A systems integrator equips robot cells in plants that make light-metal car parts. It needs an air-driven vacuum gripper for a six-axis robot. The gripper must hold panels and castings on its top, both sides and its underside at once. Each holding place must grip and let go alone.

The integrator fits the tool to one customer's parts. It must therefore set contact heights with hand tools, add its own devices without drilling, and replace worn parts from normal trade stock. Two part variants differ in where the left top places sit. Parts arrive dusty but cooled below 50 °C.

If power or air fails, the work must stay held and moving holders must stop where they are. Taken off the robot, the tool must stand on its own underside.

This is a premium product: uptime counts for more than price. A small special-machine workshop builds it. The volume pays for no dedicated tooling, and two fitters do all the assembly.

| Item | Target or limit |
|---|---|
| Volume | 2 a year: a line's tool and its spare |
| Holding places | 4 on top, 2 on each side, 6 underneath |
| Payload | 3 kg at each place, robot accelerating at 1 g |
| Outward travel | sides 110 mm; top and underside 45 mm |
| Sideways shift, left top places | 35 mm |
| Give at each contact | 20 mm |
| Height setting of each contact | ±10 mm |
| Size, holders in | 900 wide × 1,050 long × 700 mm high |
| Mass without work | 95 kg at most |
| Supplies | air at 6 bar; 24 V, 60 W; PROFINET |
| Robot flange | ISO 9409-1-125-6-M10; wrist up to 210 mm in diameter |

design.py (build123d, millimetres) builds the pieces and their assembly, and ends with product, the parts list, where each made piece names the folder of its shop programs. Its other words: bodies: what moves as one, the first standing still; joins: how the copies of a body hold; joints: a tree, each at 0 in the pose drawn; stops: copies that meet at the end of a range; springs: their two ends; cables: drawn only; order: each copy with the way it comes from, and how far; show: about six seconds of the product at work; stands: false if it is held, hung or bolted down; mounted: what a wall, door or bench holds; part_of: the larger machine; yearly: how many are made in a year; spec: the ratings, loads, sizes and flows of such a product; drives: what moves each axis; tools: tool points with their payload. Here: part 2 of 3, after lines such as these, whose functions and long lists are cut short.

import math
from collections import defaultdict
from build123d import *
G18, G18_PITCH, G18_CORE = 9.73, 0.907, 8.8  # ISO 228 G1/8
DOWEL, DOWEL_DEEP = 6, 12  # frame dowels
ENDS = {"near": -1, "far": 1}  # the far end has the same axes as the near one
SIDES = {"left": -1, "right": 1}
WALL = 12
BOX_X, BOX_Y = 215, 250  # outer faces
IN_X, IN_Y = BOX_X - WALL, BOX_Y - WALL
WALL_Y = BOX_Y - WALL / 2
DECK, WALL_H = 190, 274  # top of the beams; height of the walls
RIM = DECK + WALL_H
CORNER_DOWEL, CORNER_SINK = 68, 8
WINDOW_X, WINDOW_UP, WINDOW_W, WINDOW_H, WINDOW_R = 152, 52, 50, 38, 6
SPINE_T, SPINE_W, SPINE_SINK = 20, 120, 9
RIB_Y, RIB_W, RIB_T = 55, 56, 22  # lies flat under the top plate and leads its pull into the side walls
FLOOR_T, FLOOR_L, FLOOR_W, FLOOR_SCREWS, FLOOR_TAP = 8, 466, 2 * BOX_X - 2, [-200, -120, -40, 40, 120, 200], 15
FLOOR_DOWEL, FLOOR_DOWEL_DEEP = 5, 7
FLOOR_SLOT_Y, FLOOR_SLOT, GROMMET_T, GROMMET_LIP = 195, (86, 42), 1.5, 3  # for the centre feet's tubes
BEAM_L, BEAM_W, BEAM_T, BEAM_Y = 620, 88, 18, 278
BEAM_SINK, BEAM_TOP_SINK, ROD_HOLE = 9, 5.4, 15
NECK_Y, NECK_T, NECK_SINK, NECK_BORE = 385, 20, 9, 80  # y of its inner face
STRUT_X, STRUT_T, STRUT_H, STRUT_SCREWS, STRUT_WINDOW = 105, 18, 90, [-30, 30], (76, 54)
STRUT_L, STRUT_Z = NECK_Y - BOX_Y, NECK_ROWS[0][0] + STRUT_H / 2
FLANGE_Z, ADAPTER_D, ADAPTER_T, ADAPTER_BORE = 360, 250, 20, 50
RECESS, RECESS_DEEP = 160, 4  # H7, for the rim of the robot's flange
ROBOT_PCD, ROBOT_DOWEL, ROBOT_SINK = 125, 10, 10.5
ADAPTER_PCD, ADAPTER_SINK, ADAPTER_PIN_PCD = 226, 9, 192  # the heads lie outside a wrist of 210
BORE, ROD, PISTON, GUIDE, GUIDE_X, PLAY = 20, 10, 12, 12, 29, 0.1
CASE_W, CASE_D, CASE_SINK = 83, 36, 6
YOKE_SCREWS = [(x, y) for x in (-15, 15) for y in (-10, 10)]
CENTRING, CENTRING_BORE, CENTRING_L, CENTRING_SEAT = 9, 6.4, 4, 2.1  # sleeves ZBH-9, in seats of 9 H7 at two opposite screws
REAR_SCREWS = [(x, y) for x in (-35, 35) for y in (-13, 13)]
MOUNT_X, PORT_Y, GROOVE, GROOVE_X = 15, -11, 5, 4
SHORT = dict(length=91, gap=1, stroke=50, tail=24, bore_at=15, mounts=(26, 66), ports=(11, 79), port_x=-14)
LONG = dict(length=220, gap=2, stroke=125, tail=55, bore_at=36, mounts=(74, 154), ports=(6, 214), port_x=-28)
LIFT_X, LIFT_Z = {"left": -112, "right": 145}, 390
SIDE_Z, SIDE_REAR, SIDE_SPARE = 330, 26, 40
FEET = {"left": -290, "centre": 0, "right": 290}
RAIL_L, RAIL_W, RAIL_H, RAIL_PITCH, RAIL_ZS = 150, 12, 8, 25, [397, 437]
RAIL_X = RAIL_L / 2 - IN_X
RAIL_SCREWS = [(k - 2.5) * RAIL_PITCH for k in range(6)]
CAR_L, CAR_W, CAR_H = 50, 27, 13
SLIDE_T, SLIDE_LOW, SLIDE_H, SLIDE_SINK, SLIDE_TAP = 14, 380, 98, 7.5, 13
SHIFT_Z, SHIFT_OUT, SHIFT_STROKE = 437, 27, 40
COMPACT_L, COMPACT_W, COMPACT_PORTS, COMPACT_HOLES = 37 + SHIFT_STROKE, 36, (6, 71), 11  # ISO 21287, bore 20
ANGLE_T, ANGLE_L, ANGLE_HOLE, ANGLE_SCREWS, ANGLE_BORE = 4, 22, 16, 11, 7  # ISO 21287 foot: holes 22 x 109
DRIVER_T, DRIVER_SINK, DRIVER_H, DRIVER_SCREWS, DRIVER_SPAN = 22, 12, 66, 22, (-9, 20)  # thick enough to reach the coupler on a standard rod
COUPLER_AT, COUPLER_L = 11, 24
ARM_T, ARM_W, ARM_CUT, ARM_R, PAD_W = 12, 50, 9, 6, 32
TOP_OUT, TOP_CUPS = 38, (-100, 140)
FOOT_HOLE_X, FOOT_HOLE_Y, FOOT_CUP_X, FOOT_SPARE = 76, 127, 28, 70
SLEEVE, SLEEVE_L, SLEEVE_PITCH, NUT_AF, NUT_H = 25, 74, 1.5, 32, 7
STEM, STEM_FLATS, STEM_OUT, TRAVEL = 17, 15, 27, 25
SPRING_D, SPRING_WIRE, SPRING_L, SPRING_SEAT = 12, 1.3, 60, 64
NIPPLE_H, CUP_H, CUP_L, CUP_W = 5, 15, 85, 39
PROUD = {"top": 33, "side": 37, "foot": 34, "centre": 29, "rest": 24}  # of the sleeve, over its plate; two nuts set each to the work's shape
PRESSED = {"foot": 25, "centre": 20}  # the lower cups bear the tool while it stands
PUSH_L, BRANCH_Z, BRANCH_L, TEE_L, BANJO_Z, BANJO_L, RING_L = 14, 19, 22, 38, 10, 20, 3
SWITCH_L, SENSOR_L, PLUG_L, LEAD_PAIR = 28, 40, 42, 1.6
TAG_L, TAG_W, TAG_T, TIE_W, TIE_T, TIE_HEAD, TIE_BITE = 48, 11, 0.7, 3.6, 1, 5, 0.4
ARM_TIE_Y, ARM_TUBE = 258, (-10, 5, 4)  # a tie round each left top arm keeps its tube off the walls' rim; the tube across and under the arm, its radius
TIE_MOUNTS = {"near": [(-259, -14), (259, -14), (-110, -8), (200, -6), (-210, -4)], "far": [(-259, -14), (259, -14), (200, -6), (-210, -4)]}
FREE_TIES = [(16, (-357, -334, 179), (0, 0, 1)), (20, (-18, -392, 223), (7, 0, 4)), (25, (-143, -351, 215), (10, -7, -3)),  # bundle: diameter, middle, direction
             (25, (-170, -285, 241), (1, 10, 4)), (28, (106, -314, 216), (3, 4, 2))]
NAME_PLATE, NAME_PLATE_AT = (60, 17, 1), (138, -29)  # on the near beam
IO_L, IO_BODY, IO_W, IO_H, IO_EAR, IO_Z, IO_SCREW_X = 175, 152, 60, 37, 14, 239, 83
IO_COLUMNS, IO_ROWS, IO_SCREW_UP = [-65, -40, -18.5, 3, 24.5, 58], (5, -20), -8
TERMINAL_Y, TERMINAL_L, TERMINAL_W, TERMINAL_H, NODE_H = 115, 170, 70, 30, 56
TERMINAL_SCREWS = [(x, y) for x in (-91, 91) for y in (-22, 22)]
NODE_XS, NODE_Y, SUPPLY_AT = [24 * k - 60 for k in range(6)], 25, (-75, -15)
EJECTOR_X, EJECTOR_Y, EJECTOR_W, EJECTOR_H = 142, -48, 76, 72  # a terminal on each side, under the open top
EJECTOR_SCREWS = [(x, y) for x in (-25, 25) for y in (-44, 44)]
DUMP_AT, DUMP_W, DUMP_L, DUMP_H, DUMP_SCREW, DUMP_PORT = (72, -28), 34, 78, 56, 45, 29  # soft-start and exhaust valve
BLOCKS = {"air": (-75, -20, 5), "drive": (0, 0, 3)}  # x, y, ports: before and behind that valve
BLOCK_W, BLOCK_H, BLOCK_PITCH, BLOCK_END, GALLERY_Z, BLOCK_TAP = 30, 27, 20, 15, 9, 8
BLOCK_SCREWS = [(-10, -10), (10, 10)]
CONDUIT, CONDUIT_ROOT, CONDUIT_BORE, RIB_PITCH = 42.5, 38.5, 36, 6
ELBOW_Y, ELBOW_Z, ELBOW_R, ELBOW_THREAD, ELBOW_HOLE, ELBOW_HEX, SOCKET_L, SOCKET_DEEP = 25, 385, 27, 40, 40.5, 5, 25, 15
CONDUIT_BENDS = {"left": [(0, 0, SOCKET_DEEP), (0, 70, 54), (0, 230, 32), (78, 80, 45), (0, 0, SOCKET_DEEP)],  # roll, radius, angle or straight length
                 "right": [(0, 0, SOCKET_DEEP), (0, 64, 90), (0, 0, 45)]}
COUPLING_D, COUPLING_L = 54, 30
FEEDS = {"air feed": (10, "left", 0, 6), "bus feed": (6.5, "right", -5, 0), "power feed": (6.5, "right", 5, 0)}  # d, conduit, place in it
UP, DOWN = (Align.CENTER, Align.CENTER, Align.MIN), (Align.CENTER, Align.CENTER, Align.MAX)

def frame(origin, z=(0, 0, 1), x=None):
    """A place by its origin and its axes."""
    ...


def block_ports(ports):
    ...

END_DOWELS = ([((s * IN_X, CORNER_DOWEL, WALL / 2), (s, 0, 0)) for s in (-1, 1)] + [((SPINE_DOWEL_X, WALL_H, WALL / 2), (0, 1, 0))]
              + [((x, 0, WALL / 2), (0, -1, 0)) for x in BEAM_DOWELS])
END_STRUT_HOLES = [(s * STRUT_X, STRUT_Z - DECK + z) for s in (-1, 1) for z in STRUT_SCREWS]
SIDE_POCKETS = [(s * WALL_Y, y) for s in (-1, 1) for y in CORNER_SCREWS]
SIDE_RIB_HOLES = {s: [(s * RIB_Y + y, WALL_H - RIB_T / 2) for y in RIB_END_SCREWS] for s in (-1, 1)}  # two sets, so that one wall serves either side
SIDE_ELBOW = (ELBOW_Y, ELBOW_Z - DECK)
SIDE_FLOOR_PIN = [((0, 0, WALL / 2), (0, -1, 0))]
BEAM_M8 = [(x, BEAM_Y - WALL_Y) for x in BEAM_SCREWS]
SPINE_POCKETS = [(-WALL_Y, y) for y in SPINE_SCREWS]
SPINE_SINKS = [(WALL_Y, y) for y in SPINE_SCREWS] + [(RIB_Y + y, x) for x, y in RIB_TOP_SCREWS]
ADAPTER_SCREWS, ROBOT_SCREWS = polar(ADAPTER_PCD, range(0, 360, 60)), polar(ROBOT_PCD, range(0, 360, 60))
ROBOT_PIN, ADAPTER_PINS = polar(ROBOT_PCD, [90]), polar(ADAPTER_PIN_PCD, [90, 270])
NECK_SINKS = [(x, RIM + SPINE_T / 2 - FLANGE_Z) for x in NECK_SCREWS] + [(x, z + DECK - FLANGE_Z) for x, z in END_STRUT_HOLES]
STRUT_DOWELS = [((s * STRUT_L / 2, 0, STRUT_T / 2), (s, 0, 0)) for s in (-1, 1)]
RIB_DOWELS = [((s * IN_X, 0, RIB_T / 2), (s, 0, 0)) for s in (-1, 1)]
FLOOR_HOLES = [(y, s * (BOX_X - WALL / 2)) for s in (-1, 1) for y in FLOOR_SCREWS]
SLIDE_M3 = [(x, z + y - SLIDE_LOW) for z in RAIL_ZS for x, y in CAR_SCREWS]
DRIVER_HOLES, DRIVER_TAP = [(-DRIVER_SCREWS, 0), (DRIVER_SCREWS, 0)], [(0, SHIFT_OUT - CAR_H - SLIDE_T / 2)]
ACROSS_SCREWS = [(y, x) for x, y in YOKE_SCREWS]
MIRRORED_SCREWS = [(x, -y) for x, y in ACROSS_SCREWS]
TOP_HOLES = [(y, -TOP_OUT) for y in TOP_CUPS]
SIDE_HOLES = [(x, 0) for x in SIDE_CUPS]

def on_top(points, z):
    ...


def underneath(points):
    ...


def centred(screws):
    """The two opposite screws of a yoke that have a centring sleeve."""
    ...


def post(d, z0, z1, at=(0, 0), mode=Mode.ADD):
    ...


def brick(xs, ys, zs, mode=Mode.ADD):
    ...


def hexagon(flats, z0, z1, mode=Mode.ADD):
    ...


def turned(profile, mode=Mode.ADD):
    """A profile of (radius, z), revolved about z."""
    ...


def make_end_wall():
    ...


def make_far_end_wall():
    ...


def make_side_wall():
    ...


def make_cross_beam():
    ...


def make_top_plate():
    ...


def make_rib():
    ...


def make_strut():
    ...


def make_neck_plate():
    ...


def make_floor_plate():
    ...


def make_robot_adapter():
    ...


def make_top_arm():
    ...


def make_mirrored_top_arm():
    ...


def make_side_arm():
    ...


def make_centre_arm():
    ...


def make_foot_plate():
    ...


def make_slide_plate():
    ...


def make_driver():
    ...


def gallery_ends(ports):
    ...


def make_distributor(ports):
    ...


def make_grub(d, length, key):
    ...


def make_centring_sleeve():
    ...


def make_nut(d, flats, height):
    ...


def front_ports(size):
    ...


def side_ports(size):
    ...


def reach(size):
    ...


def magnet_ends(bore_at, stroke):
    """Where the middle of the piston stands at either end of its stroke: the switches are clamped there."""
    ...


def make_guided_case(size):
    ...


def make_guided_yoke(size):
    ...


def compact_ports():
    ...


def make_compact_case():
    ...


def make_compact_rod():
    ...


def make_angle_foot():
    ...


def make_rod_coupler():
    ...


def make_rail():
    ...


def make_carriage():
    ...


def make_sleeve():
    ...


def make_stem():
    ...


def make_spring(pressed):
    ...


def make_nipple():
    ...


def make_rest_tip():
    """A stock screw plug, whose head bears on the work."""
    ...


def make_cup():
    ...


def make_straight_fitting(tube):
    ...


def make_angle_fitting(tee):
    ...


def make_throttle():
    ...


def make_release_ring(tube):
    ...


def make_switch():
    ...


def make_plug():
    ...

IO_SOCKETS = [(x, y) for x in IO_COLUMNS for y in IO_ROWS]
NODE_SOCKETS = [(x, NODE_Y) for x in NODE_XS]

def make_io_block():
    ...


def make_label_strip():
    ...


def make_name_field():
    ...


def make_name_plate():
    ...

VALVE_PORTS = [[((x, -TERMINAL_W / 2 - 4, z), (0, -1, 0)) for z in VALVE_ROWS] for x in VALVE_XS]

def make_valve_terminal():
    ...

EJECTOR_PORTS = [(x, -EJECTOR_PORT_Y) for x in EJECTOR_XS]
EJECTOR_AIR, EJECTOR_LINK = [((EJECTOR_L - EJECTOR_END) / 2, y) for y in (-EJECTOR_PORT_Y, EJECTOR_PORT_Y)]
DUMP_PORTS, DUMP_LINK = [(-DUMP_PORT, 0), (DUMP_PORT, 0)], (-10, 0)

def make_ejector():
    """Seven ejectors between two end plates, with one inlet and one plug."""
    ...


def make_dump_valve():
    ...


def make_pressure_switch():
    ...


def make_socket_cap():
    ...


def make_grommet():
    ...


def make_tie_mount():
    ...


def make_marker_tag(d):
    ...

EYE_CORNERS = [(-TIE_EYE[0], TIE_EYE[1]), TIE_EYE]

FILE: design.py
ARM_CORNERS = [(-ARM_W / 2, 0), (-ARM_W / 2, -ARM_T), (ARM_W / 2, -ARM_T), (ARM_W / 2, 0)]


def make_cable_tie(y, z, r, corners=EYE_CORNERS):
    """A band through the eye of a tie mount, or round an arm, and round a bundle of radius r at (y, z)."""
    def touch(corner, side):
        angle = math.atan2(corner[1] - z, corner[0] - y) + side * math.acos(r / math.dist(corner, (y, z)))
        return y + r * math.cos(angle), z + r * math.sin(angle)

    left, right = corners[0], corners[-1]
    with BuildPart() as tie:
        with BuildSketch(Plane.YZ):
            with BuildLine():
                Polyline(touch(left, -1), *corners, touch(right, 1))
                ThreePointArc(touch(right, 1), (y, z + r), touch(left, -1))
            loop = make_face()
            offset(amount=TIE_T)
            add(loop, mode=Mode.SUBTRACT)
        extrude(amount=TIE_W / 2, both=True)
        brick((-TIE_HEAD / 2, TIE_HEAD / 2), (y - TIE_HEAD / 2, y + TIE_HEAD / 2), (z + r, z + r + TIE_HEAD))
    return tie.part


def conduit_length(side):
    return sum(radius * math.radians(run) if radius else run for _, radius, run in CONDUIT_BENDS[side])


def along_conduit(side, distance):
    here = Location()
    for roll, radius, run in CONDUIT_BENDS[side]:
        step = min(distance, radius * math.radians(run) if radius else run)
        if step > 0:
            here *= Rot(Z=roll) * (Pos(X=radius) * Rot(Y=math.degrees(step / radius)) * Pos(X=-radius) if radius else Pos(Z=step)) * Rot(Z=-roll)
        distance -= step
    return here


def make_conduit(side):
    length = conduit_length(side)
    ribs = round((length - 2 * SOCKET_DEEP) / RIB_PITCH)
    pitch = (length - 2 * SOCKET_DEEP) / ribs
    flutes = [(SOCKET_DEEP + (k + part) * pitch, d) for k in range(ribs) for part, d in ((0, CONDUIT), (0.15, CONDUIT_ROOT), (0.4, CONDUIT_ROOT), (0.55, CONDUIT))]
    outside = [(0, CONDUIT), *flutes, (length - SOCKET_DEEP, CONDUIT), (length, CONDUIT)]
    inside = [(s, CONDUIT_BORE) for s in (0, *[SOCKET_DEEP + k * pitch for k in range(ribs + 1)], length)]
    with BuildPart() as conduit:
        for rows, mode in ((outside, Mode.ADD), (inside, Mode.SUBTRACT)):
            add(Solid.make_loft([Wire.make_circle(d / 2, Plane(along_conduit(side, s))) for s, d in rows], ruled=True), mode=mode, clean=False)
    return conduit.part


ELBOW_TOP = frame((ELBOW_R + SOCKET_L - SOCKET_DEEP, 0, ELBOW_HEX + ELBOW_R), (1, 0, 0), (0, 0, -1))


def make_conduit_elbow():
    with BuildPart() as elbow:
        post(ELBOW_THREAD, -WALL - 10, 0)
        hexagon(50, 0, ELBOW_HEX)
        with BuildSketch(Plane.XY.offset(ELBOW_HEX)):
            Circle(22)
        revolve(axis=Axis((ELBOW_R, 0, ELBOW_HEX), (0, 1, 0)), revolution_arc=90)
        with Locations(ELBOW_TOP * Pos(Z=SOCKET_DEEP)):
            Cylinder(25, SOCKET_L, align=DOWN)
            Cylinder(CONDUIT / 2, SOCKET_DEEP, align=DOWN, mode=Mode.SUBTRACT)
            Cylinder(17, SOCKET_L, align=DOWN, mode=Mode.SUBTRACT)
        with BuildSketch(Plane.XY.offset(ELBOW_HEX)):
            Circle(17)
        revolve(axis=Axis((ELBOW_R, 0, ELBOW_HEX), (0, 1, 0)), revolution_arc=90, mode=Mode.SUBTRACT)
        post(34, -WALL - 10, ELBOW_HEX, mode=Mode.SUBTRACT)
    return elbow.part


def make_coupling():
    r = COUPLING_D / 2
    with BuildPart() as coupling:
        turned([(CONDUIT / 2, 0), (r - 3, 0), (r - 3, 6), (r, 8), (r, 20), (r - 2, 22), (r - 2, COUPLING_L), (r - 6, COUPLING_L), (r - 6, COUPLING_L - 6),
                (0, COUPLING_L - 6), (0, SOCKET_DEEP + 4), (17, SOCKET_DEEP + 4), (17, SOCKET_DEEP), (CONDUIT / 2, SOCKET_DEEP)])
    return coupling.part


# ---- Places, in the order of assembly
AT, BODIES = defaultdict(list), defaultdict(list, frame=[])
JOINS, JOINTS, STOPS, SPRINGS, DRIVES, TOOLS, ORDER = [], [], [], [], [], [], []
FACES, LIPS = {}, defaultdict(list)  # of the yokes; of each carrier's cups
TIED, IN_TIE = [], {}  # ties and tags, which go on last; where a tube lies in the tie of each left top arm
MOUTHS = {}  # where lines end: name -> (body, place with z pointing out)
AIR_BAR, VACUUM_BAR = 6, 0.6
PEAK = round(AIR_BAR / 10 * math.pi / 4 * (BORE ** 2 - ROD ** 2))  # N, pulling; a cylinder pushes a third more
RATED = round(0.85 * PEAK)  # less the friction of seals and ball bushings
PAYLOAD = 3


def axis_of(place, sign=1):
    return [round(sign * v, 4) + 0.0 for v in Plane(place).z_dir]


def point_of(place):
    return [round(v, 3) + 0.0 for v in place.position]


def copy_of(piece, place, body="frame"):
    AT[piece].append(place)
    BODIES[body].append(f"{piece}-{len(AT[piece])}")
    return BODIES[body][-1]


def step(steps, copies, way=None, travel=40):
    steps.append({"put": copies, "from": way, "travel": travel} if steps and way else {"put": copies})
    return copies


def fit(steps, piece, places, body="frame", sign=1, travel=40):
    """Copies that go in along their own z, those of one direction in one step."""
    ways = defaultdict(list)
    copies = [copy_of(piece, place, body) for place in places]
    for copy, place in zip(copies, places):
        ways[tuple(axis_of(place, sign))].append(copy)
    for way, batch in ways.items():
        step(steps, batch, list(way), travel)
    return copies


def screws(steps, d, length, base, mouths, body="frame", sunk=0):
    return fit(steps, f"Screw M{d}x{length}", [base * frame(*m) for m in mouths], body, travel=length + sunk + 2)


def dowels(steps, d, length, deep, base, mouths, into, body="frame"):
    for pin in fit(steps, f"Dowel {d}x{length}", [base * frame(*m) * Pos(Z=-deep) for m in mouths], body, travel=deep + 2):
        JOINS.append([pin, into, "press"])


def group(steps, name, inner, way, travel):
    steps.append({"group": name, "steps": inner})
    step(steps, ["@" + name], way, travel)


def slide(name, on, place, span, fixed, moving):
    JOINTS.append({"name": name, "type": "slide", "on": on, "moves": name, "at": point_of(place), "axis": axis_of(place), "range": span})
    STOPS.extend({"joint": name, "at": end, "between": [moving, fixed]} for end in span)


def push_in(steps, kind, place, mouths, body="frame"):
    """A fitting with a release ring at each of its mouths."""
    copies = [copy_of(kind, place, body)]
    for name, mouth in mouths.items():
        copies.append(copy_of(kind + " ring", place * mouth, body))
        MOUTHS[name] = (body, place * mouth * Pos(Z=RING_L))
    step(steps, copies, axis_of(place), 8)


def throttles(steps, name, base, ports, aims, body):
    for port, aim, job in zip(ports, aims, ("out", "back")):
        seat = base * frame(*port)
        push_in(steps, "Throttle", frame(point_of(seat), axis_of(seat), aim), {f"{name} {job}": frame((BANJO_L, 0, BANJO_Z), (1, 0, 0))}, body)


def switches(steps, name, case, places, body):
    for copy, place, job in zip(fit(steps, "Cylinder switch", places, body, travel=8), places, ("home", "end")):
        JOINS.append([copy, case, "clamp"])
        MOUTHS[f"{name} {job}"] = (body, place * Pos(-SWITCH_L / 2 + 4, 0, -0.3))


def plugs(steps, names, base, mouths):
    places = [base * frame(*m) for m in mouths]
    fit(steps, "M12 plug", places, travel=9)
    MOUTHS.update({name: ("frame", place * Pos(Z=PLUG_L)) for name, place in zip(names, places)})


def guided_cylinder(steps, name, size, place, ports, aims, speed, on="frame", from_rear=False):
    """A guided cylinder with its screws, throttles, blanking plugs and switches; gives the place of its yoke's face."""
    kind = "Short cylinder" if size is SHORT else "Long cylinder"
    way = axis_of(place if from_rear else place * Rot(X=90))
    case, yoke = step(steps, [copy_of(kind, place, on), copy_of(kind + " yoke", place, name)], way)
    if from_rear:
        screws(steps, 5, 20, place * Pos(Z=BEAM_TOP_SINK - BEAM_T), underneath(REAR_SCREWS), on)
    else:
        screws(steps, 5, 40, place, [((x, CASE_SINK - CASE_D / 2, z), (0, -1, 0)) for x in (-MOUNT_X, MOUNT_X) for z in size["mounts"]], on)
    if size is SHORT:
        spare = front_ports if ports is side_ports else side_ports
        fit(steps, "Port plug M5", [place * frame(*m) * Pos(Z=-0.3) for m in spare(size)], on, travel=6)
    switches(steps, name, case, [place * frame((s * GROOVE_X, -CASE_D / 2, z), (0, -1, 0), (0, 0, s)) for z, s in zip(magnet_ends(size["bore_at"], size["stroke"]), (1, -1))], on)
    throttles(steps, name, place, ports(size), aims, on)
    face = place * Pos(Z=reach(size))
    slide(name, on, face, [0, size["stroke"]], case, yoke)
    DRIVES.append({"joint": name, "by": [case, yoke], "rated": RATED, "peak": PEAK, "speed": speed})
    return face


def plunger(steps, name, on, kind, seat, rear=None, aim=(1, 0, 0)):
    """A spring plunger in its plate, with its cup or tip and its fitting. seat: on the plate's outer face, x along the cup."""
    pressed = PRESSED.get(kind, 0)
    place, way = seat * Pos(Z=PROUD[kind]), axis_of(seat)
    tip = place * Pos(Z=STEM_OUT - pressed)
    coil = place * Pos(Z=-SPRING_SEAT)
    sleeve, stem, spring = step(steps, [copy_of("Plunger sleeve", place, on), copy_of("Plunger stem", place * Pos(Z=-pressed), name),
                                        copy_of(f"Plunger spring at {SPRING_L - pressed}", coil, on)], way, SLEEVE_L)
    fit(steps, "Plunger nut", [seat, seat * Pos(Z=-ARM_T) * Rot(X=180)], on, travel=SLEEVE_L)
    slide(name, on, place, [pressed - TRAVEL, pressed], sleeve, stem)
    SPRINGS.append({"copy": spring, "from": [on, point_of(coil)], "to": [name, point_of(coil * Pos(Z=SPRING_L - pressed))]})
    if kind == "rest":
        return fit(steps, "Rest tip", [tip], name, travel=12)
    step(steps, [copy_of("Cup nipple", tip, name), copy_of("Suction cup", tip * Pos(Z=NIPPLE_H), name)], way, 12)
    LIPS[on].append((tip * Pos(Z=NIPPLE_H + CUP_H)).position)
    back = frame(point_of(place * Pos(Z=-SLEEVE_L)), axis_of(place, -1), aim)
    arm = frame((BRANCH_L, 0, BRANCH_Z), (1, 0, 0))
    mouths = {"Straight fitting": {name: Pos(Z=PUSH_L)}, "Elbow fitting": {name: arm}, "Tee fitting": {name: Pos(Z=TEE_L), name + " branch": arm}}
    push_in(steps, rear, back, mouths[rear], on)


def mount_carrier(name, steps, plate, face, place, holes):
    """An arm or foot goes on its yoke with its plungers and two centring sleeves. Its tool point lies midway between the lips of its cups."""
    fit(steps, "Centring sleeve", [place * frame(*m) * Pos(Z=-CENTRING_SEAT) for m in underneath(centred(holes))], name, travel=6)
    group(ORDER, name + " carrier", steps, axis_of(face), 80)
    screws(ORDER, 5, 20, face, on_top(YOKE_SCREWS, ARM_T), name)
    TOOLS.append({"on": plate, "at": point_of(Pos(sum(LIPS[name], Vector()) / len(LIPS[name]))), "payload_kg": PAYLOAD})


def slant(degrees):
    """A direction in the plane of an end wall, from +x toward +z."""
    return (math.cos(math.radians(degrees)), 0, math.sin(math.radians(degrees)))


def build_beam(end, e):
    """A cross beam with its three foot cylinders, raised under an end wall."""
    steps, place = [], Rot(Z=90 + 90 * e) * Pos(0, -BEAM_Y, DECK - BEAM_T)
    beam, = fit(steps, "Cross beam", [place])
    for foot, x in FEET.items():
        ports_y = e if x * e > 0 else -e  # the far beam is the near one turned round
        aims = [slant(90 - math.copysign(a, x or e)) for a in (110, 50)]
        seat = frame((x, e * BEAM_Y, DECK - BEAM_T), (0, 0, -1), (0, -ports_y, 0))
        FACES[f"{end} {foot} foot"] = guided_cylinder(steps, f"{end} {foot} foot", SHORT, seat, side_ports, aims, 100, from_rear=True)
    group(ORDER, end + " beam", steps, [0, 0, -1], 40)
    screws(ORDER, 8, 25, place * Pos(Z=BEAM_SINK), underneath(BEAM_M8))
    stuck = fit(ORDER, "Tie mount", [place * Pos(x, y, BEAM_T) for x, y in TIE_MOUNTS[end]], travel=8)
    if end == "near":
        stuck += fit(ORDER, "Name plate", [place * Pos(*NAME_PLATE_AT, BEAM_T)], travel=8)
    JOINS.extend([copy, beam, "glue"] for copy in stuck)


def side_cylinder(steps, end, side, y):
    e, s = ENDS[end], SIDES[side]
    FACES[f"{end} {side} side"] = guided_cylinder(steps, f"{end} {side} side", LONG, frame((-s * SIDE_REAR, y, SIDE_Z), (s, 0, 0), (0, 0, -e)),
                                                  front_ports, [(s, 0, 0), (-s, 0, 0)], 200)


def pinned(piece, place, d, length, deep, mouths):
    """The steps that press the dowels into a plate on the bench."""
    steps = []
    plate, = fit(steps, piece, [place])
    dowels(steps, d, length, deep, place, mouths, plate)
    return steps


def build_end(end, e):
    """An end wall with its cylinders and its I/O block; the far one carries the struts of the neck."""
    out, place = (0, e, 0), frame((0, e * WALL_Y + WALL / 2, DECK), (0, -1, 0))
    steps = pinned("End wall" if end == "near" else "Far end wall", place, DOWEL, 20, DOWEL_DEEP, END_DOWELS)
    side_cylinder(steps, end, "left", e * (BOX_Y + CASE_D / 2))
    if end == "near":
        side_cylinder(steps, end, "right", e * (IN_Y - CASE_D / 2))
    else:
        for side, s in SIDES.items():
            strut = frame((s * STRUT_X - STRUT_T / 2, BOX_Y + STRUT_L / 2, STRUT_Z), (1, 0, 0), (0, 1, 0))
            group(steps, side + " strut", pinned("Strut", strut, DOWEL, 20, DOWEL_DEEP, STRUT_DOWELS), list(out), 20)
            screws(steps, 8, 25, place, on_top([hole for hole in END_STRUT_HOLES if s * hole[0] > 0], WALL))

    shift, lift_x = end + " shift", LIFT_X["left"]
    for z in RAIL_ZS:
        rail = frame((RAIL_X, e * BOX_Y, z), out)
        fit(steps, "Rail", [rail])
        screws(steps, 3, 12, rail, on_top([(x, 0) for x in RAIL_SCREWS], RAIL_H - 3.5))
    drive, place = [], frame((COMPACT_L, e * (BOX_Y + SHIFT_OUT), SHIFT_Z), (-1, 0, 0), (0, 0, -e))
    case, rod = step(drive, [copy_of("Compact cylinder", place), copy_of("Compact cylinder rod", place, shift)])
    angles = [place * Rot(Y=180), place * Pos(Z=COMPACT_L)]
    fit(drive, "Angle foot", angles, travel=60)
    for angle in angles:
        screws(drive, 5, 12, angle, on_top([(-COMPACT_HOLES, COMPACT_HOLES), (COMPACT_HOLES, COMPACT_HOLES)], ANGLE_T))
    group(steps, shift + " drive", drive, list(out), 70)
    for angle in angles:  # before the coupler covers the front screws
        screws(steps, 6, 16, angle, [((x, SHIFT_OUT - ANGLE_T, ANGLE_HOLE), (0, -1, 0)) for x in (-ANGLE_SCREWS, ANGLE_SCREWS)])
    driver = frame((lift_x + CASE_W / 2, e * (BOX_Y + CAR_H + SLIDE_T / 2), SHIFT_Z), (1, 0, 0), (0, 0, -e))
    fit(steps, "Lock nut M8", [place * Pos(Z=COMPACT_L + COUPLER_AT - 4)], shift)
    fit(steps, "Rod coupler", [place * Pos(Z=COMPACT_L + COUPLER_AT)], shift)
    fit(steps, "Lock nut M8", [driver * Pos(*DRIVER_TAP[0], DRIVER_T)], shift, sign=-1)
    fit(steps, "Driver", [driver], shift, sign=-1)

    for z in RAIL_ZS:
        step(steps, [copy_of("Carriage", frame((lift_x, e * BOX_Y, z), out), shift)], [-1, 0, 0], RAIL_L)
    plate = frame((lift_x, e * (BOX_Y + CAR_H), SLIDE_LOW), out, (-e, 0, 0))
    fit(steps, "Slide plate", [plate], shift)
    screws(steps, 3, 10, plate, on_top(SLIDE_M3, SLIDE_T - SLIDE_SINK), shift)
    screws(steps, 6, 20, driver, on_top(DRIVER_HOLES, DRIVER_T - DRIVER_SINK), shift, DRIVER_SINK)
    FACES[end + " left lift"] = guided_cylinder(steps, end + " left lift", SHORT, frame((lift_x, e * (BOX_Y + CAR_H + SLIDE_T + CASE_D / 2), LIFT_Z), x=(-e, 0, 0)),
                                         front_ports, [slant(65), slant(50)], 150, shift)
    throttles(steps, shift, place, compact_ports(), [slant(183), slant(228)], "frame")
    grooves = zip((-GROOVE_X, GROOVE_X), magnet_ends(PISTON, SHIFT_STROKE))  # on top at the near end, underneath at the far end
    switches(steps, shift, case, [place * frame((COMPACT_W / 2, y, z), (1, 0, 0), (0, 0, 1)) for y, z in grooves], "frame")
    slide(shift, "frame", place * Pos(Z=COMPACT_L), [0, SHIFT_STROKE], case, rod)
    DRIVES.append({"joint": shift, "by": [case, rod], "rated": RATED, "peak": PEAK, "speed": 100})

    ports, aims = (side_ports, [(0, 1, -0.15), (0, 0, -1)]) if e < 0 else (front_ports, [slant(250), slant(250)])
    FACES[end + " right lift"] = guided_cylinder(steps, end + " right lift", SHORT, frame((LIFT_X["right"], e * (BOX_Y + CASE_D / 2), LIFT_Z), x=(-e, 0, 0)), ports, aims, 150)

    place = frame((0, e * BOX_Y, IO_Z), out, (-e, 0, 0))
    block, *labels = step(steps, [copy_of(piece, place) for piece in ("IO block", "IO label strip", "IO name field")], list(out), 60)
    JOINS.extend([label, block, "glue"] for label in labels)
    screws(steps, 5, 25, place, on_top([(-IO_SCREW_X, IO_SCREW_UP), (IO_SCREW_X, IO_SCREW_UP)], IO_EAR))
    sockets = ["bus in", "bus out", *[f"input {k}" for k in range(1, 9)], "power in", "power out"]
    plugs(steps, [f"{end} IO {socket}" for socket in sockets], place, on_top(IO_SOCKETS, IO_H))
    return steps


def build_floor():
    """The floor plate with valves, ejectors and distributors."""
    steps, base = [], Pos(Z=DECK)
    floor, = fit(steps, "Floor plate", [UNDER])
    for grommet in fit(steps, "Grommet", [UNDER * Pos(X=e * FLOOR_SLOT_Y) for e in ENDS.values()], travel=12):
        JOINS.append([grommet, floor, "snap"])
    for end, e in ENDS.items():
        place = Rot(Z=90 + 90 * e) * Pos(0, -TERMINAL_Y, DECK)
        fit(steps, "Valve terminal", [place])
        screws(steps, 5, 14, place, on_top(TERMINAL_SCREWS, 6))
        sockets = ["bus in", "bus out", "link 1", "link 2", "power in", "power out"]
        used = [k for k in range(6) if e < 0 or not sockets[k].endswith("out")]
        plugs(steps, [f"{end} node {sockets[k]}" for k in used], place, on_top([NODE_SOCKETS[k] for k in used], NODE_H))
        fit(steps, "Socket cap", [place * Pos(*NODE_SOCKETS[k], NODE_H) for k in range(6) if k not in used], travel=9)
        MOUTHS[end + " terminal air"] = ("frame", place * Pos(*SUPPLY_AT, TERMINAL_H + 6))
        MOUTHS.update({f"{end} valve {k + 1}{job}": ("frame", place * frame(*port)) for k, pair in enumerate(VALVE_PORTS) for job, port in zip("ab", pair)})
    for side, s in SIDES.items():
        place = base * Pos(s * EJECTOR_X, EJECTOR_Y) * Rot(Z=-90 * s)
        fit(steps, "Ejector", [place])
        screws(steps, 5, 14, place, on_top(EJECTOR_SCREWS, 6))
        plugs(steps, [side + " ejector link"], place, on_top([EJECTOR_LINK], EJECTOR_H))
        MOUTHS[side + " ejector air"] = ("frame", place * Pos(*EJECTOR_AIR, EJECTOR_H + 6))
        MOUTHS.update({f"{side} ejector {k}": ("frame", place * Pos(*port, EJECTOR_H + 6)) for k, port in enumerate(EJECTOR_PORTS[::-s], 1)})  # from the near end
    place = base * Pos(*DUMP_AT) * Rot(Z=90)
    fit(steps, "Dump valve", [place])
    screws(steps, 5, 14, place, on_top([(-DUMP_SCREW, 0), (DUMP_SCREW, 0)], 6))
    plugs(steps, ["dump link"], place, on_top([DUMP_LINK], DUMP_H))
    MOUTHS.update({"dump " + job: ("frame", place * Pos(*port, DUMP_H + 6)) for job, port in zip(("in", "out"), DUMP_PORTS)})
    for zone, (x, y, ports) in BLOCKS.items():
        place, block = base * Pos(x, y) * Rot(Z=90), []
        fit(block, f"Distributor {ports}-way", [place])
        fit(block, "Gallery plug", [place * frame(*m) for m in gallery_ends(ports)], travel=8)
        group(steps, zone + " distributor", block, [0, 0, 1], 40)
        screws(steps, 4, 35, place, on_top(BLOCK_SCREWS, BLOCK_H))
        for k, port in enumerate(block_ports(ports), 1):
            seat = place * Pos(*port, BLOCK_H)
            if (zone, k) == ("air", 5):
                fit(steps, "Pressure switch", [seat], travel=8)
                plugs(steps, ["pressure link"], seat, on_top([(0, 0)], SENSOR_L))
            else:
                push_in(steps, "Inlet fitting" if (zone, k) == ("air", 3) else "Straight fitting", seat, {f"{zone} port {k}": Pos(Z=PUSH_L)})
    return steps


def side_wall(side):
    """A side wall with its floor dowel and its conduit elbow."""
    steps = pinned("Side wall", SIDE_WALLS[side], FLOOR_DOWEL, 12, FLOOR_DOWEL_DEEP, SIDE_FLOOR_PIN)
    fit(steps, "Conduit elbow", [ELBOWS[side]])
    fit(steps, "Conduit nut", [ELBOWS[side] * Pos(Z=-WALL) * Rot(X=180)], travel=15)
    return steps


def side_screws(side, holes):
    screws(ORDER, 8, 16, SIDE_WALLS[side], on_top(holes, WALL - CORNER_SINK))


# Each part of the box goes onto a dowel and is screwed fast before the next one comes
UNDER = Pos(Z=DECK - FLOOR_T) * Rot(Z=90)
SIDE_WALLS = {side: frame((s * IN_X, 0, DECK), (s, 0, 0), (0, s, 0)) for side, s in SIDES.items()}
ELBOWS = {side: place * Pos(*SIDE_ELBOW, WALL) * Rot(Z=90) for side, place in SIDE_WALLS.items()}
ORDER += side_wall("left")
for end, e in ENDS.items():
    group(ORDER, end + " end", build_end(end, e), [1, 0, 0], 120)
    side_screws("left", [pocket for pocket in SIDE_POCKETS if e * pocket[0] < 0])
group(ORDER, "rib", pinned("Rib", Pos(0, RIB_Y, RIM - RIB_T), DOWEL, 20, DOWEL_DEEP, RIB_DOWELS), [1, 0, 0], 20)
side_screws("left", SIDE_RIB_HOLES[-1])
group(ORDER, "right wall", side_wall("right"), [1, 0, 0], 120)
side_screws("right", SIDE_POCKETS + SIDE_RIB_HOLES[1])
group(ORDER, "floor", build_floor(), [0, 0, -1], 300)
screws(ORDER, 5, 20, UNDER, underneath(FLOOR_HOLES))
for end, e in ENDS.items():
    build_beam(end, e)

for name, (_, side, across, outward) in FEEDS.items():
    MOUTHS[name] = ("frame", ELBOWS[side] * Pos(-outward, across, -WALL - 10) * Rot(X=180))

TOP = Pos(Z=RIM) * Rot(Z=90)
fit(ORDER, "Top plate", [TOP])
screws(ORDER, 8, 25, TOP, on_top(SPINE_POCKETS + SPINE_SINKS, SPINE_T - SPINE_SINK))

NECK = frame((0, NECK_Y, FLANGE_Z), (0, 1, 0), (-1, 0, 0))
neck = pinned("Neck plate", NECK, ROBOT_DOWEL, 20, DOWEL_DEEP, on_top(ADAPTER_PINS, NECK_T))
side_cylinder(neck, "far", "right", NECK_Y - CASE_D / 2)  # inside the neck plate, midway between its two cups
group(ORDER, "neck", neck, [0, 1, 0], 80)
screws(ORDER, 8, 25, NECK, on_top(NECK_SINKS, NECK_T - NECK_SINK))
FLANGE = NECK * Pos(Z=NECK_T)
bench = pinned("Robot adapter", FLANGE, ROBOT_DOWEL, 20, DOWEL_DEEP, on_top(ROBOT_PIN, ADAPTER_T - RECESS_DEEP))
adapter, = bench[0]["put"]
group(ORDER, "adapter", bench, [0, 1, 0], 20)
screws(ORDER, 8, 25, FLANGE, on_top(ADAPTER_SCREWS, ADAPTER_T - ADAPTER_SINK))

for k, (side, place) in enumerate(ELBOWS.items(), 1):
    hose, start = [], place * ELBOW_TOP
    conduit, = fit(hose, f"{side.title()} conduit", [start])
    coupling, = fit(hose, "Conduit coupling", [start * along_conduit(side, conduit_length(side) - SOCKET_DEEP)], travel=20)
    group(ORDER, side + " hose", hose, [0, 0, 1], 60)
    JOINS += [[conduit, f"Conduit elbow-{k}", "clamp"], [coupling, conduit, "clamp"]]

for end, e in ENDS.items():
    for side, s in SIDES.items():
        name, parts = f"{end} {side} lift", []
        face = FACES[name]
        mirrored = s == e
        place = frame(point_of(face), x=(0, -e, 0))
        plate, = fit(parts, "Mirrored top arm" if mirrored else "Top arm", [place], name)
        for which, (u, v), rear, aim in zip(("outer", "inner"), TOP_HOLES, ("Elbow fitting" if s < 0 else "Straight fitting", "Tee fitting"), ((-1, 0, 0), (0, e, 0))):
            plunger(parts, f"{name} {which} cup", name, "top", frame(point_of(place * Pos(u, -v if mirrored else v, ARM_T)), x=(0, 1, 0)), rear, aim)
        mount_carrier(name, parts, plate, face, place, MIRRORED_SCREWS if mirrored else ACROSS_SCREWS)
        if side == "left":
            tie = frame((LIFT_X[side] - TOP_OUT, e * ARM_TIE_Y, face.position.Z), (0, 0, -1), (0, 1, 0))
            TIED.append(copy_of("Arm cable tie", tie, name))
            JOINS.append([TIED[-1], plate, "tie"])
            IN_TIE[end] = point_of(tie * Pos(0, *ARM_TUBE[:2]))

        name, parts = f"{end} {side} side", []
        face = FACES[name]
        if name == "far right side":  # its outer tube turns at once, clear of the wrist
            rears = [("Elbow fitting", (0, -0.5, -1)), ("Tee fitting", (0, 0.5, -1))]
        else:
            rears = [("Straight fitting", (0, 1, 0)), ("Tee fitting", (0, e, -0.7 * s))]
        place = frame(point_of(face), (s, 0, 0), (0, -e, 0))
        plate, = fit(parts, "Side arm", [place], name)
        for which, hole, rear in zip(("outer", "inner"), SIDE_HOLES, rears):
            plunger(parts, f"{name} {which} cup", name, "side", place * Pos(*hole, ARM_T), *rear)
        mount_carrier(name, parts, plate, face, place, ACROSS_SCREWS)

    for foot, x in FEET.items():
        name, parts = f"{end} {foot} foot", []
        face = FACES[name]
        s = SIDES.get(foot, 0)
        place = frame(point_of(face), (0, 0, -1), (0, -s or 1, 0))
        plate, = fit(parts, "Foot plate" if s else "Centre arm", [place], name)
        under = (x, e * (BEAM_Y + FOOT_HOLE_Y), face.position.Z - ARM_T)
        plunger(parts, name + " cup", name, "foot" if s else "centre", Pos(X=s * FOOT_CUP_X) * frame(under, (0, 0, -1), (0, 1, 0) if s else None), "Straight fitting")
        if s:
            plunger(parts, name + " rest", name, "rest", Pos(X=FOOT_HOLE_X) * frame(under, (0, 0, -1)))
        mount_carrier(name, parts, plate, face, place, YOKE_SCREWS)

# ---- Tubes and cables: diameter and look
CABLES = []
SILVER = "#c6c8c4 plastic"
AIR, VACUUM, SUPPLY, MAIN = (6, SILVER), (8, SILVER), (8, SILVER), (FEEDS["air feed"][0], SILVER)
BUS, POWER = (FEEDS["bus feed"][0], "#3cab3c plastic"), (FEEDS["power feed"][0], "#8b8d8c plastic")
LINK, LEAD = (4.5, "black rubber"), (3, "black rubber")


def tangent(before, here, after):
    """The direction of the arc through three points, at the middle one."""
    return ((here - before) / (here - before).length ** 2 + (after - here) / (after - here).length ** 2).normalized()


def on_line(point, way, roll=0):
    """A place on a line, z along it and x toward the outside of the nearer end."""
    way, out = Vector(way).normalized(), Vector(0, math.copysign(1, Vector(point).Y), 0)
    return frame(point, way, out - way * out.dot(way)) * Rot(Z=roll)


def down_conduit(feed):
    """The places that a feed passes from the coupling to the foot of the elbow."""
    _, side, across, outward = FEEDS[feed]
    hose = [ELBOW_TOP * along_conduit(side, conduit_length(side) * k / 8) for k in range(8, -1, -1)]
    bend = [Pos(ELBOW_R, 0, ELBOW_HEX) * Rot(Y=angle) * Pos(X=-ELBOW_R) for angle in (90, 45, 0)]
    return [ELBOWS[side] * place * Pos(-outward, across) for place in (hose[0] * Pos(Z=4), *hose[1:], *bend)]


def line(kind, start, end, *via, riding=0, tags=None):
    """A line from mouth to mouth. The first `riding` points go with the start, and the loop after them hangs free. tags: {point: roll}."""
    (first, mouth), (last, socket) = MOUTHS[start], MOUTHS[end]
    if kind is LEAD:
        socket = socket * Pos(X=LEAD_PAIR if start.endswith("end") else -LEAD_PAIR)
    points = [mouth.position, *map(Vector, via), socket.position]
    ways = [axis_of(mouth), *[tangent(*points[k:k + 3]) for k in range(len(via))], axis_of(socket, -1)]
    stations = [[first if k <= riding else last, [round(v, 2) for v in p], [round(v, 3) for v in w]] for k, (p, w) in enumerate(zip(points, ways))]
    for k, roll in (tags or {}).items():
        TIED.append(copy_of(f"Marker tag {kind[0]}", on_line(points[k], ways[k], roll), stations[k][0]))
    hidden = [["frame", point_of(place), axis_of(place, -1)] for place in down_conduit(start)] if start in FEEDS else []
    CABLES.append({"d": kind[0], "finish": kind[1], "through": hidden + stations})


# Cylinder tubes
line(AIR, "near left foot out", "near valve 1a", (-354, -330, 163), (-359, -328, 183), (-287, -308, 214), (-270, -303, 215), (-236, -297, 210), (-155, -237, 232),
     (-104, -200, 208), tags={4: -15})
line(AIR, "near left foot back", "near valve 1b", (-341, -333, 133), (-356, -340, 174), (-333, -320, 216), (-273, -296, 209), (-210, -277, 213), (-143, -236, 231),
     (-73, -190, 221), tags={1: 30, 4: -60})
line(AIR, "near right foot out", "near valve 8a", (352, -232, 142), (364, -243, 145), (368, -256, 156), (334, -270, 192), (293, -280, 208), (246, -292, 216), (203, -292, 210),
     (173, -273, 220), (146, -239, 229), (104, -213, 219), (67, -184, 204), tags={1: -30})
line(AIR, "near right foot back", "near valve 8b", (361, -234, 116), (376, -243, 121), (271, -293, 213), (256, -296, 206), (123, -213, 237), tags={1: -30, 3: 30})
line(AIR, "near centre foot out", "near valve 4a", (-19, -225, 151), (-31, -219, 154), (-36, -212, 160), (-36, -203, 168), (-30, -195, 177), (-22, -190, 186), (-14, -182, 195),
     (-9, -170, 199))
line(AIR, "near centre foot back", "near valve 4b", (-19, -209, 171))
line(AIR, "near left side out", "near valve 2a", (-69, -301, 275), (-119, -279, 244), (-135, -238, 228), (-79, -201, 205), tags={1: 15})
line(AIR, "near left side back", "near valve 2b", (-128, -300, 303), (-111, -296, 289), (-122, -269, 248), (-130, -257, 244), (-135, -239, 242), (-66, -189, 213), tags={1: -15})
line(AIR, "near left lift out", "near valve 3a", (-83, -321, 439), (-50, -313, 375), (-93, -311, 270), (-141, -245, 239), (-101, -221, 228), riding=2, tags={1: 0})
line(AIR, "near left lift back", "near valve 3b", (-77, -324, 494), (-60, -326, 423), (-70, -317, 379), (-97, -305, 272), (-138, -254, 253), (-79, -198, 235), riding=3,
     tags={1: -15})
line(AIR, "near shift out", "near valve 5a", (23, -305, 424), (-2, -242, 394), (20, -187, 366), (11, -188, 227), tags={1: -60})
line(AIR, "near shift back", "near valve 5b", (-21, -298, 405), (-6, -231, 387), (4, -193, 373), (7, -185, 299), (8, -185, 237), tags={1: 30})
line(AIR, "near right lift out", "near valve 6a", (76, -194, 374), (45, -192, 268))
line(AIR, "near right lift back", "near valve 6b", (86, -262, 408), (80, -248, 398), (58, -188, 381), (39, -190, 278), tags={1: 45})
line(AIR, "near right side out", "near valve 7a", (42, -198, 242))
line(AIR, "near right side back", "near valve 7b", (72, -194, 259))
line(AIR, "far right foot out", "far valve 1a", (359, 327, 167), (354, 317, 201), (273, 308, 206), (168, 249, 228), (102, 200, 217))
line(AIR, "far right foot back", "far valve 1b", (355, 338, 165), (335, 322, 213), (270, 298, 210), (216, 284, 206), (148, 243, 230), (79, 197, 219))
line(AIR, "far left foot out", "far valve 8a", (-366, 257, 174), (-333, 274, 203), (-264, 289, 214), (-202, 288, 211), (-143, 240, 234), (-84, 207, 212))
line(AIR, "far left foot back", "far valve 8b", (-370, 244, 123), (-381, 257, 156), (-333, 283, 200), (-258, 293, 207), (-197, 281, 208), (-140, 228, 238), (-81, 201, 230))
line(AIR, "far centre foot out", "far valve 5a", (26, 222, 152), (35, 212, 158), (36, 201, 168), (13, 186, 192), (-1, 175, 198))
line(AIR, "far centre foot back", "far valve 5b", (15, 210, 171))
line(AIR, "far left side out", "far valve 7a", (-70, 297, 327), (-124, 283, 276), (-131, 235, 243), (-90, 211, 224))
line(AIR, "far left side back", "far valve 7b", (-132, 296, 300), (-142, 277, 268), (-136, 236, 251), (-82, 209, 235))
line(AIR, "far left lift out", "far valve 6a", (-68, 320, 436), (-48, 313, 428), (-45, 305, 387), (-83, 307, 340), (-142, 293, 282), (-143, 222, 238), (-92, 207, 207), riding=4,
     tags={1: 0})
line(AIR, "far left lift back", "far valve 6b", (-67, 323, 495), (-42, 324, 484), (-36, 324, 450), (-52, 320, 405), (-82, 315, 347), (-116, 306, 297), (-144, 264, 252),
     (-130, 217, 244), (-79, 196, 238), riding=4)
line(AIR, "far shift out", "far valve 4a", (18, 297, 416), (7, 233, 385), (10, 209, 318), (9, 199, 262))
line(AIR, "far shift back", "far valve 4b", (-23, 288, 396), (0, 228, 384), (7, 193, 291))
line(AIR, "far right lift out", "far valve 3a", (127, 288, 361), (110, 279, 365), (85, 246, 390), (55, 204, 324), (41, 195, 264))
line(AIR, "far right lift back", "far valve 3b", (110, 294, 420), (57, 191, 367))
line(AIR, "far right side out", "far valve 2a", (80, 316, 316), (135, 275, 260), (132, 239, 242))
line(AIR, "far right side back", "far valve 2b", (135, 285, 278), (134, 240, 250), (85, 203, 229))

line(VACUUM, "near left foot cup", "left ejector 1", (-334, -404, 152), (-360, -389, 184), (-353, -345, 216), (-247, -306, 219), (-183, -276, 229), (-159, -255, 233),
     (-169, -184, 272), (-150, -134, 310), riding=3, tags={1: 30})
line(VACUUM, "near right foot cup", "right ejector 1", (326, -404, 148), (351, -387, 210), (345, -330, 236), (263, -308, 213), (180, -291, 213), (145, -182, 281),
     (140, -152, 299), (127, -107, 296), riding=3, tags={1: -15, 4: 0})
line(VACUUM, "near centre foot cup", "right ejector 4", (-3, -410, 155), (18, -427, 205), (90, -349, 212), (136, -270, 238), (140, -255, 238), (137, -191, 263), (126, -121, 312),
     riding=2, tags={1: 15})
line(VACUUM, "near left lift outer cup", "near left lift inner cup branch", (-213, -378, 463), (-193, -295, 487), IN_TIE["near"], (-156, -243, 487), tags={1: 60})
line(VACUUM, "near right lift outer cup", "near right lift inner cup branch", (194, -366, 423), (223, -351, 415), (236, -338, 424), (223, -292, 469), (188, -224, 468),
     tags={1: 0})
line(VACUUM, "near left side outer cup", "near left side inner cup branch", (-140, -356, 342), (-135, -346, 359), (-170, -323, 389), (-201, -318, 388), (-233, -266, 369),
     (-222, -245, 368), (-178, -218, 362), tags={2: 15})
line(VACUUM, "near right side outer cup", "near right side inner cup branch", (142, -314, 318), (136, -311, 296), (151, -306, 271), (192, -294, 266), (221, -271, 281),
     (235, -223, 288), (221, -196, 291), (177, -169, 299), tags={2: 0})
line(VACUUM, "near left lift inner cup", "left ejector 3", (-82, -143, 362), (-103, -51, 372), (-110, -46, 367), riding=1)
line(VACUUM, "near right lift inner cup", "right ejector 3", (171, -163, 322), (94, -118, 336), (90, -100, 331), riding=1)
line(VACUUM, "near left side inner cup", "left ejector 2", (-62, -129, 353), (-118, -75, 294), riding=1)
line(VACUUM, "near right side inner cup", "right ejector 2", (68, -82, 380), (140, -32, 337), (141, -33, 334), riding=1)
line(VACUUM, "far right foot cup", "right ejector 7", (328, 408, 151), (375, 377, 242), (263, 319, 224), (224, 308, 227), (166, 243, 239), (147, 158, 277), (135, 83, 309),
     riding=2, tags={1: 0})
line(VACUUM, "far left foot cup", "left ejector 7", (-326, 404, 148), (-358, 363, 241), (-259, 316, 217), (-182, 268, 235), (-153, 183, 273), (-146, 111, 302), riding=2,
     tags={1: 0})
line(VACUUM, "far centre foot cup", "left ejector 4", (-17, 382, 162), (-33, 353, 172), (-39, 273, 150), (-28, 208, 177), (-33, 172, 237), (-62, 106, 284), (-91, 43, 308),
     riding=2)
line(VACUUM, "far left lift outer cup", "far left lift inner cup branch", (-213, 376, 462), (-193, 295, 487), IN_TIE["far"], (-156, 243, 487))
line(VACUUM, "far right lift outer cup", "far right lift inner cup branch", (196, 364, 420), (233, 334, 414), (221, 264, 479), tags={1: 0})
line(VACUUM, "far left side outer cup", "far left side inner cup branch", (-140, 354, 341), (-135, 343, 356), (-154, 327, 384), (-204, 316, 388), (-230, 285, 374),
     (-226, 253, 371), (-212, 238, 368), (-174, 215, 358), tags={2: -15})
line(VACUUM, "far right side outer cup", "far right side inner cup branch", (164, 367, 281))
line(VACUUM, "far left lift inner cup", "left ejector 5", (-145, 146, 379), (-145, 108, 346), (-165, 23, 365), (-144, -22, 328), riding=2)
line(VACUUM, "far right lift inner cup", "right ejector 5", (179, 122, 366), (163, 89, 339), (136, 9, 359), riding=2)
line(VACUUM, "far left side inner cup", "left ejector 6", (-79, 115, 333), (-136, 19, 318), (-131, -4, 300), riding=1)
line(VACUUM, "far right side inner cup", "right ejector 6", (103, 299, 323), (155, 348, 250), (162, 213, 257), (154, 134, 287), (146, 69, 309), riding=1)

# Air supply
line(SUPPLY, "air port 1", "dump in", (-17, -70, 289))
line(SUPPLY, "air port 2", "right ejector air", (10, -61, 297))
line(SUPPLY, "air port 4", "left ejector air", (-38, 4, 303), (-45, 20, 329), (-87, 38, 333))
line(SUPPLY, "dump out", "drive port 2", (53, 1, 282), (25, 1, 282))
line(SUPPLY, "drive port 1", "near terminal air", (-20, -53, 299))
line(SUPPLY, "drive port 3", "far terminal air", (49, 96, 283))
line(MAIN, "air feed", "air port 3", (-117, -23, 319))

# Bus, power and ejector links
line(BUS, "bus feed", "near node bus in", (105, -6, 366), (22, -50, 342))
line(POWER, "power feed", "near node power in", (106, -32, 351))
line(BUS, "near node bus out", "near IO bus in", (-46, -103, 316), (-74, -138, 326), (-113, -180, 300), (-146, -228, 261), (-164, -286, 244), (-160, -330, 224),
     (-122, -361, 211), (-39, -385, 217), (12, -381, 234), (35, -370, 213), (22, -360, 185), (-29, -362, 197), (-39, -364, 210), tags={13: 15})
line(POWER, "near node power out", "near IO power in", (-23, -144, 330), (-134, -182, 272), (-173, -311, 238), (-159, -341, 225), (48, -358, 241), tags={5: -30})
line(BUS, "near IO bus out", "far IO bus in", (-82, -357, 217), (-146, -335, 217), (-162, -260, 245), (-117, -152, 288), (-74, -89, 287), (-16, -19, 288), (29, 31, 281),
     (81, 97, 267), (124, 183, 255), (137, 278, 236), (97, 308, 218), (72, 349, 181), (61, 376, 193), (57, 377, 226))
line(POWER, "near IO power out", "far IO power in", (34, -380, 228), (-81, -386, 207), (-158, -349, 217), (-175, -298, 233), (-162, -210, 245), (-147, -106, 284),
     (-76, -60, 291), (-7, 4, 287), (58, 69, 282), (113, 141, 266), (144, 242, 237), (97, 309, 245), (46, 351, 253))
line(LINK, "left ejector link", "near node link 1", (-82, -41, 324))
line(LINK, "dump link", "near node link 2", (42, -64, 314))
line(LINK, "right ejector link", "far node link 1", (83, -6, 319))
line(LINK, "pressure link", "far node link 2", (-40, 59, 321))
line(BUS, "far IO bus out", "far node bus in", (75, 355, 234), (88, 355, 249), (117, 322, 260), (145, 237, 256), (119, 191, 301))
line(POWER, "far IO power out", "far node power in", (19, 360, 230), (84, 320, 232), (130, 260, 234), (138, 231, 239), (108, 190, 257), (67, 157, 293), (19, 123, 322))

# Switch leads, two to a plug
line(LEAD, "near left lift home", "near IO input 1", (-99, -327, 395), (-86, -324, 386), (-78, -312, 378), (-93, -294, 272), (-110, -300, 247), (-110, -312, 230),
     (-94, -329, 221), (-71, -341, 227), (-49, -343, 240), riding=3, tags={3: -15})
line(LEAD, "near left lift end", "near IO input 1", (-77, -329, 432), (-69, -311, 378), (-99, -293, 271), (-114, -299, 241), (-92, -329, 217), (-55, -347, 232), riding=2,
     tags={6: -30})
line(LEAD, "near left foot home", "near IO input 2", (-323, -277, 172), (-301, -290, 204), (-249, -293, 214), (-210, -284, 208), (-150, -286, 226), (-94, -325, 214),
     (-60, -346, 214))
line(LEAD, "near left foot end", "near IO input 2", (-335, -285, 137), (-285, -298, 217), (-245, -294, 217), (-92, -318, 214), (-72, -342, 207))
line(LEAD, "near left side home", "near IO input 3", (-64, -307, 311), (-111, -311, 236), (-69, -338, 223), tags={1: 0})
line(LEAD, "near left side end", "near IO input 3", (-91, -299, 293), (-105, -309, 229), (-62, -339, 215), (-38, -345, 227), tags={1: -15, 4: -15})
line(LEAD, "near centre foot home", "near IO input 4", (35, -314, 166), (4, -347, 189))
line(LEAD, "near centre foot end", "near IO input 4", (39, -306, 128), (7, -350, 188), tags={2: 15})
line(LEAD, "near shift home", "near IO input 5", (65, -285, 467), (31, -309, 444), (22, -311, 427), (5, -247, 390), (46, -193, 371), (104, -175, 314), (139, -225, 267),
     (122, -288, 233), (74, -336, 191), (26, -358, 217), tags={2: 0})
line(LEAD, "near shift end", "near IO input 5", (27, -282, 468), (18, -307, 448), (10, -303, 419), (-6, -276, 396), (15, -215, 383), (58, -182, 351), (111, -181, 309),
     (150, -226, 265), (131, -267, 241), (94, -311, 206), (63, -348, 197), (24, -358, 225), tags={4: 0, 12: -30})
line(LEAD, "near right foot home", "near IO input 6", (324, -284, 180), (293, -289, 204), (222, -286, 212), (171, -279, 224), (121, -290, 226), (90, -325, 200), (65, -350, 190),
     (18, -356, 207))
line(LEAD, "near right foot end", "near IO input 6", (333, -276, 125), (333, -280, 177), (282, -284, 202), (211, -289, 211), (146, -279, 232), (105, -297, 222), (71, -347, 194),
     (26, -356, 208))
line(LEAD, "near right lift home", "near IO input 7", (105, -295, 370), (82, -275, 382), (76, -224, 386), (112, -178, 334), (140, -201, 280), (132, -255, 242), (76, -345, 198),
     (55, -353, 210), tags={2: 15})
line(LEAD, "near right lift end", "near IO input 7", (143, -304, 447), (139, -296, 395), (112, -287, 372), (79, -256, 387), (95, -206, 379), (123, -179, 323), (147, -208, 275),
     (125, -277, 231), (88, -333, 200), (49, -352, 220), tags={3: -60})
line(LEAD, "near right side home", "near IO input 8", (36, -165, 325), (106, -186, 293), (133, -241, 247), (103, -323, 210), (56, -354, 204))
line(LEAD, "near right side end", "near IO input 8", (147, -186, 311), (138, -212, 259), (117, -290, 232), (85, -342, 198), (68, -356, 203))
line(LEAD, "far left lift home", "far IO input 7", (-85, 339, 380), (-57, 348, 342), (-75, 358, 294), (-49, 359, 262), riding=2)
line(LEAD, "far left lift end", "far IO input 7", (-95, 341, 435), (-69, 348, 388), (-87, 349, 324), (-57, 351, 276), riding=2)
line(LEAD, "far right foot home", "far IO input 2", (324, 293, 177), (276, 290, 208), (202, 285, 211), (126, 303, 222), (75, 346, 212))
line(LEAD, "far right foot end", "far IO input 2", (335, 285, 134), (302, 294, 206), (234, 299, 216), (198, 305, 210), (145, 326, 213), (107, 343, 216))
line(LEAD, "far left side home", "far IO input 8", (-12, 328, 288))
line(LEAD, "far left side end", "far IO input 8", (-83, 325, 280))
line(LEAD, "far centre foot home", "far IO input 4", (-24, 338, 169))
line(LEAD, "far centre foot end", "far IO input 4", (-26, 343, 170), tags={1: 15})
line(LEAD, "far shift home", "far IO input 3", (59, 299, 372), (47, 321, 333), (36, 339, 299))
line(LEAD, "far shift end", "far IO input 3", (30, 290, 374), (28, 315, 335), (25, 335, 302))
line(LEAD, "far left foot home", "far IO input 6", (-323, 288, 190), (-273, 286, 204), (-182, 278, 222), (-135, 298, 229), (-89, 324, 232), (-47, 347, 233))
line(LEAD, "far left foot end", "far IO input 6", (-325, 280, 164), (-146, 295, 234), (-66, 344, 206))
line(LEAD, "far right lift home", "far IO input 1", (92, 329, 326))
line(LEAD, "far right lift end", "far IO input 1", (124, 321, 418), (95, 333, 361), (70, 343, 312))
line(LEAD, "far right side home", "far IO input 5", (3, 339, 282), (2, 343, 274))
line(LEAD, "far right side end", "far IO input 5", (81, 341, 304))

for k, mount in enumerate(AT["Tie mount"]):
    if abs(mount.position.X) > WINDOW_X:
        TIED.append(copy_of("Near cable tie" if mount.position.Y < 0 else "Far cable tie", mount))
        JOINS.append([TIED[-1], f"Tie mount-{k + 1}", "linked"])
TIED += [copy_of(f"Bundle tie {d}", on_line(middle, way)) for d, middle, way in FREE_TIES]
ORDER.append({"put": TIED, "in_place": "tied"})

if __name__ == "__main__":
    def copies(piece, shape):
        return [place * shape for place in AT[piece]]

    assembly = Compound(children=[
        *copies("End wall", make_end_wall()),  # End wall
        *copies("Far end wall", make_far_end_wall()),  # Far end wall
        *copies("Side wall", make_side_wall()),  # Side wall
        *copies("Cross beam", make_cross_beam()),  # Cross beam
        *copies("Top plate", make_top_plate()),  # Top plate
        *copies("Rib", make_rib()),  # Rib
        *copies("Floor plate", make_floor_plate()),  # Floor plate
        *copies("Strut", make_strut()),  # Strut
        *copies("Neck plate", make_neck_plate()),  # Neck plate
        *copies("Robot adapter", make_robot_adapter()),  # Robot adapter
        *copies("Top arm", make_top_arm()),  # Top arm
        *copies("Mirrored top arm", make_mirrored_top_arm()),  # Mirrored top arm
        *copies("Side arm", make_side_arm()),  # Side arm
        *copies("Foot plate", make_foot_plate()),  # Foot plate
        *copies("Centre arm", make_centre_arm()),  # Centre arm
        *copies("Slide plate", make_slide_plate()),  # Slide plate
        *copies("Driver", make_driver()),  # Driver
        *copies("Rest tip", make_rest_tip()),  # Rest tip
        *copies("Distributor 3-way", make_distributor(3)),  # Distributor 3-way
        *copies("Distributor 5-way", make_distributor(5)),  # Distributor 5-way
        *copies("Short cylinder", make_guided_case(SHORT)),  # Short cylinder
        *copies("Short cylinder yoke", make_guided_yoke(SHORT)),  # Short cylinder yoke
        *copies("Long cylinder", make_guided_case(LONG)),  # Long cylinder
        *copies("Long cylinder yoke", make_guided_yoke(LONG)),  # Long cylinder yoke
        *copies("Centring sleeve", make_centring_sleeve()),  # Centring sleeve
        *copies("Compact cylinder", make_compact_case()),  # Compact cylinder
        *copies("Compact cylinder rod", make_compact_rod()),  # Compact cylinder rod
        *copies("Angle foot", make_angle_foot()),  # Angle foot
        *copies("Rod coupler", make_rod_coupler()),  # Rod coupler
        *copies("Rail", make_rail()),  # Rail
        *copies("Carriage", make_carriage()),  # Carriage
        *copies("Plunger sleeve", make_sleeve()),  # Plunger sleeve
        *copies("Plunger stem", make_stem()),  # Plunger stem
        *copies("Plunger spring at 60", make_spring(0)),  # Plunger spring at 60
        *copies("Plunger spring at 40", make_spring(PRESSED["centre"])),  # Plunger spring at 40
        *copies("Plunger spring at 35", make_spring(PRESSED["foot"])),  # Plunger spring at 35
        *copies("Plunger nut", make_nut(SLEEVE, NUT_AF, NUT_H)),  # Plunger nut
        *copies("Cup nipple", make_nipple()),  # Cup nipple
        *copies("Suction cup", make_cup()),  # Suction cup
        *copies("Straight fitting", make_straight_fitting(8)),  # Straight fitting
        *copies("Straight fitting ring", make_release_ring(8)),  # Straight fitting ring
        *copies("Inlet fitting", make_straight_fitting(10)),  # Inlet fitting
        *copies("Inlet fitting ring", make_release_ring(10)),  # Inlet fitting ring
        *copies("Elbow fitting", make_angle_fitting(False)),  # Elbow fitting
        *copies("Elbow fitting ring", make_release_ring(8)),  # Elbow fitting ring
        *copies("Tee fitting", make_angle_fitting(True)),  # Tee fitting
        *copies("Tee fitting ring", make_release_ring(8)),  # Tee fitting ring
        *copies("Throttle", make_throttle()),  # Throttle
        *copies("Throttle ring", make_release_ring(6)),  # Throttle ring
        *copies("Port plug M5", make_grub(5, 4, 2.5)),  # Port plug M5
        *copies("Gallery plug", make_grub(G18, 6, 5)),  # Gallery plug
        *copies("Cylinder switch", make_switch()),  # Cylinder switch
        *copies("IO block", make_io_block()),  # IO block
        *copies("IO label strip", make_label_strip()),  # IO label strip
        *copies("IO name field", make_name_field()),  # IO name field
        *copies("Name plate", make_name_plate()),  # Name plate
        *copies("M12 plug", make_plug()),  # M12 plug
        *copies("Valve terminal", make_valve_terminal()),  # Valve terminal
        *copies("Ejector", make_ejector()),  # Ejector
        *copies("Dump valve", make_dump_valve()),  # Dump valve
        *copies("Pressure switch", make_pressure_switch()),  # Pressure switch
        *copies("Socket cap", make_socket_cap()),  # Socket cap
        *copies("Grommet", make_grommet()),  # Grommet
        *copies("Tie mount", make_tie_mount()),  # Tie mount
        *copies("Marker tag 3", make_marker_tag(3)),  # Marker tag 3
        *copies("Marker tag 6", make_marker_tag(6)),  # Marker tag 6
        *copies("Marker tag 6.5", make_marker_tag(6.5)),  # Marker tag 6.5
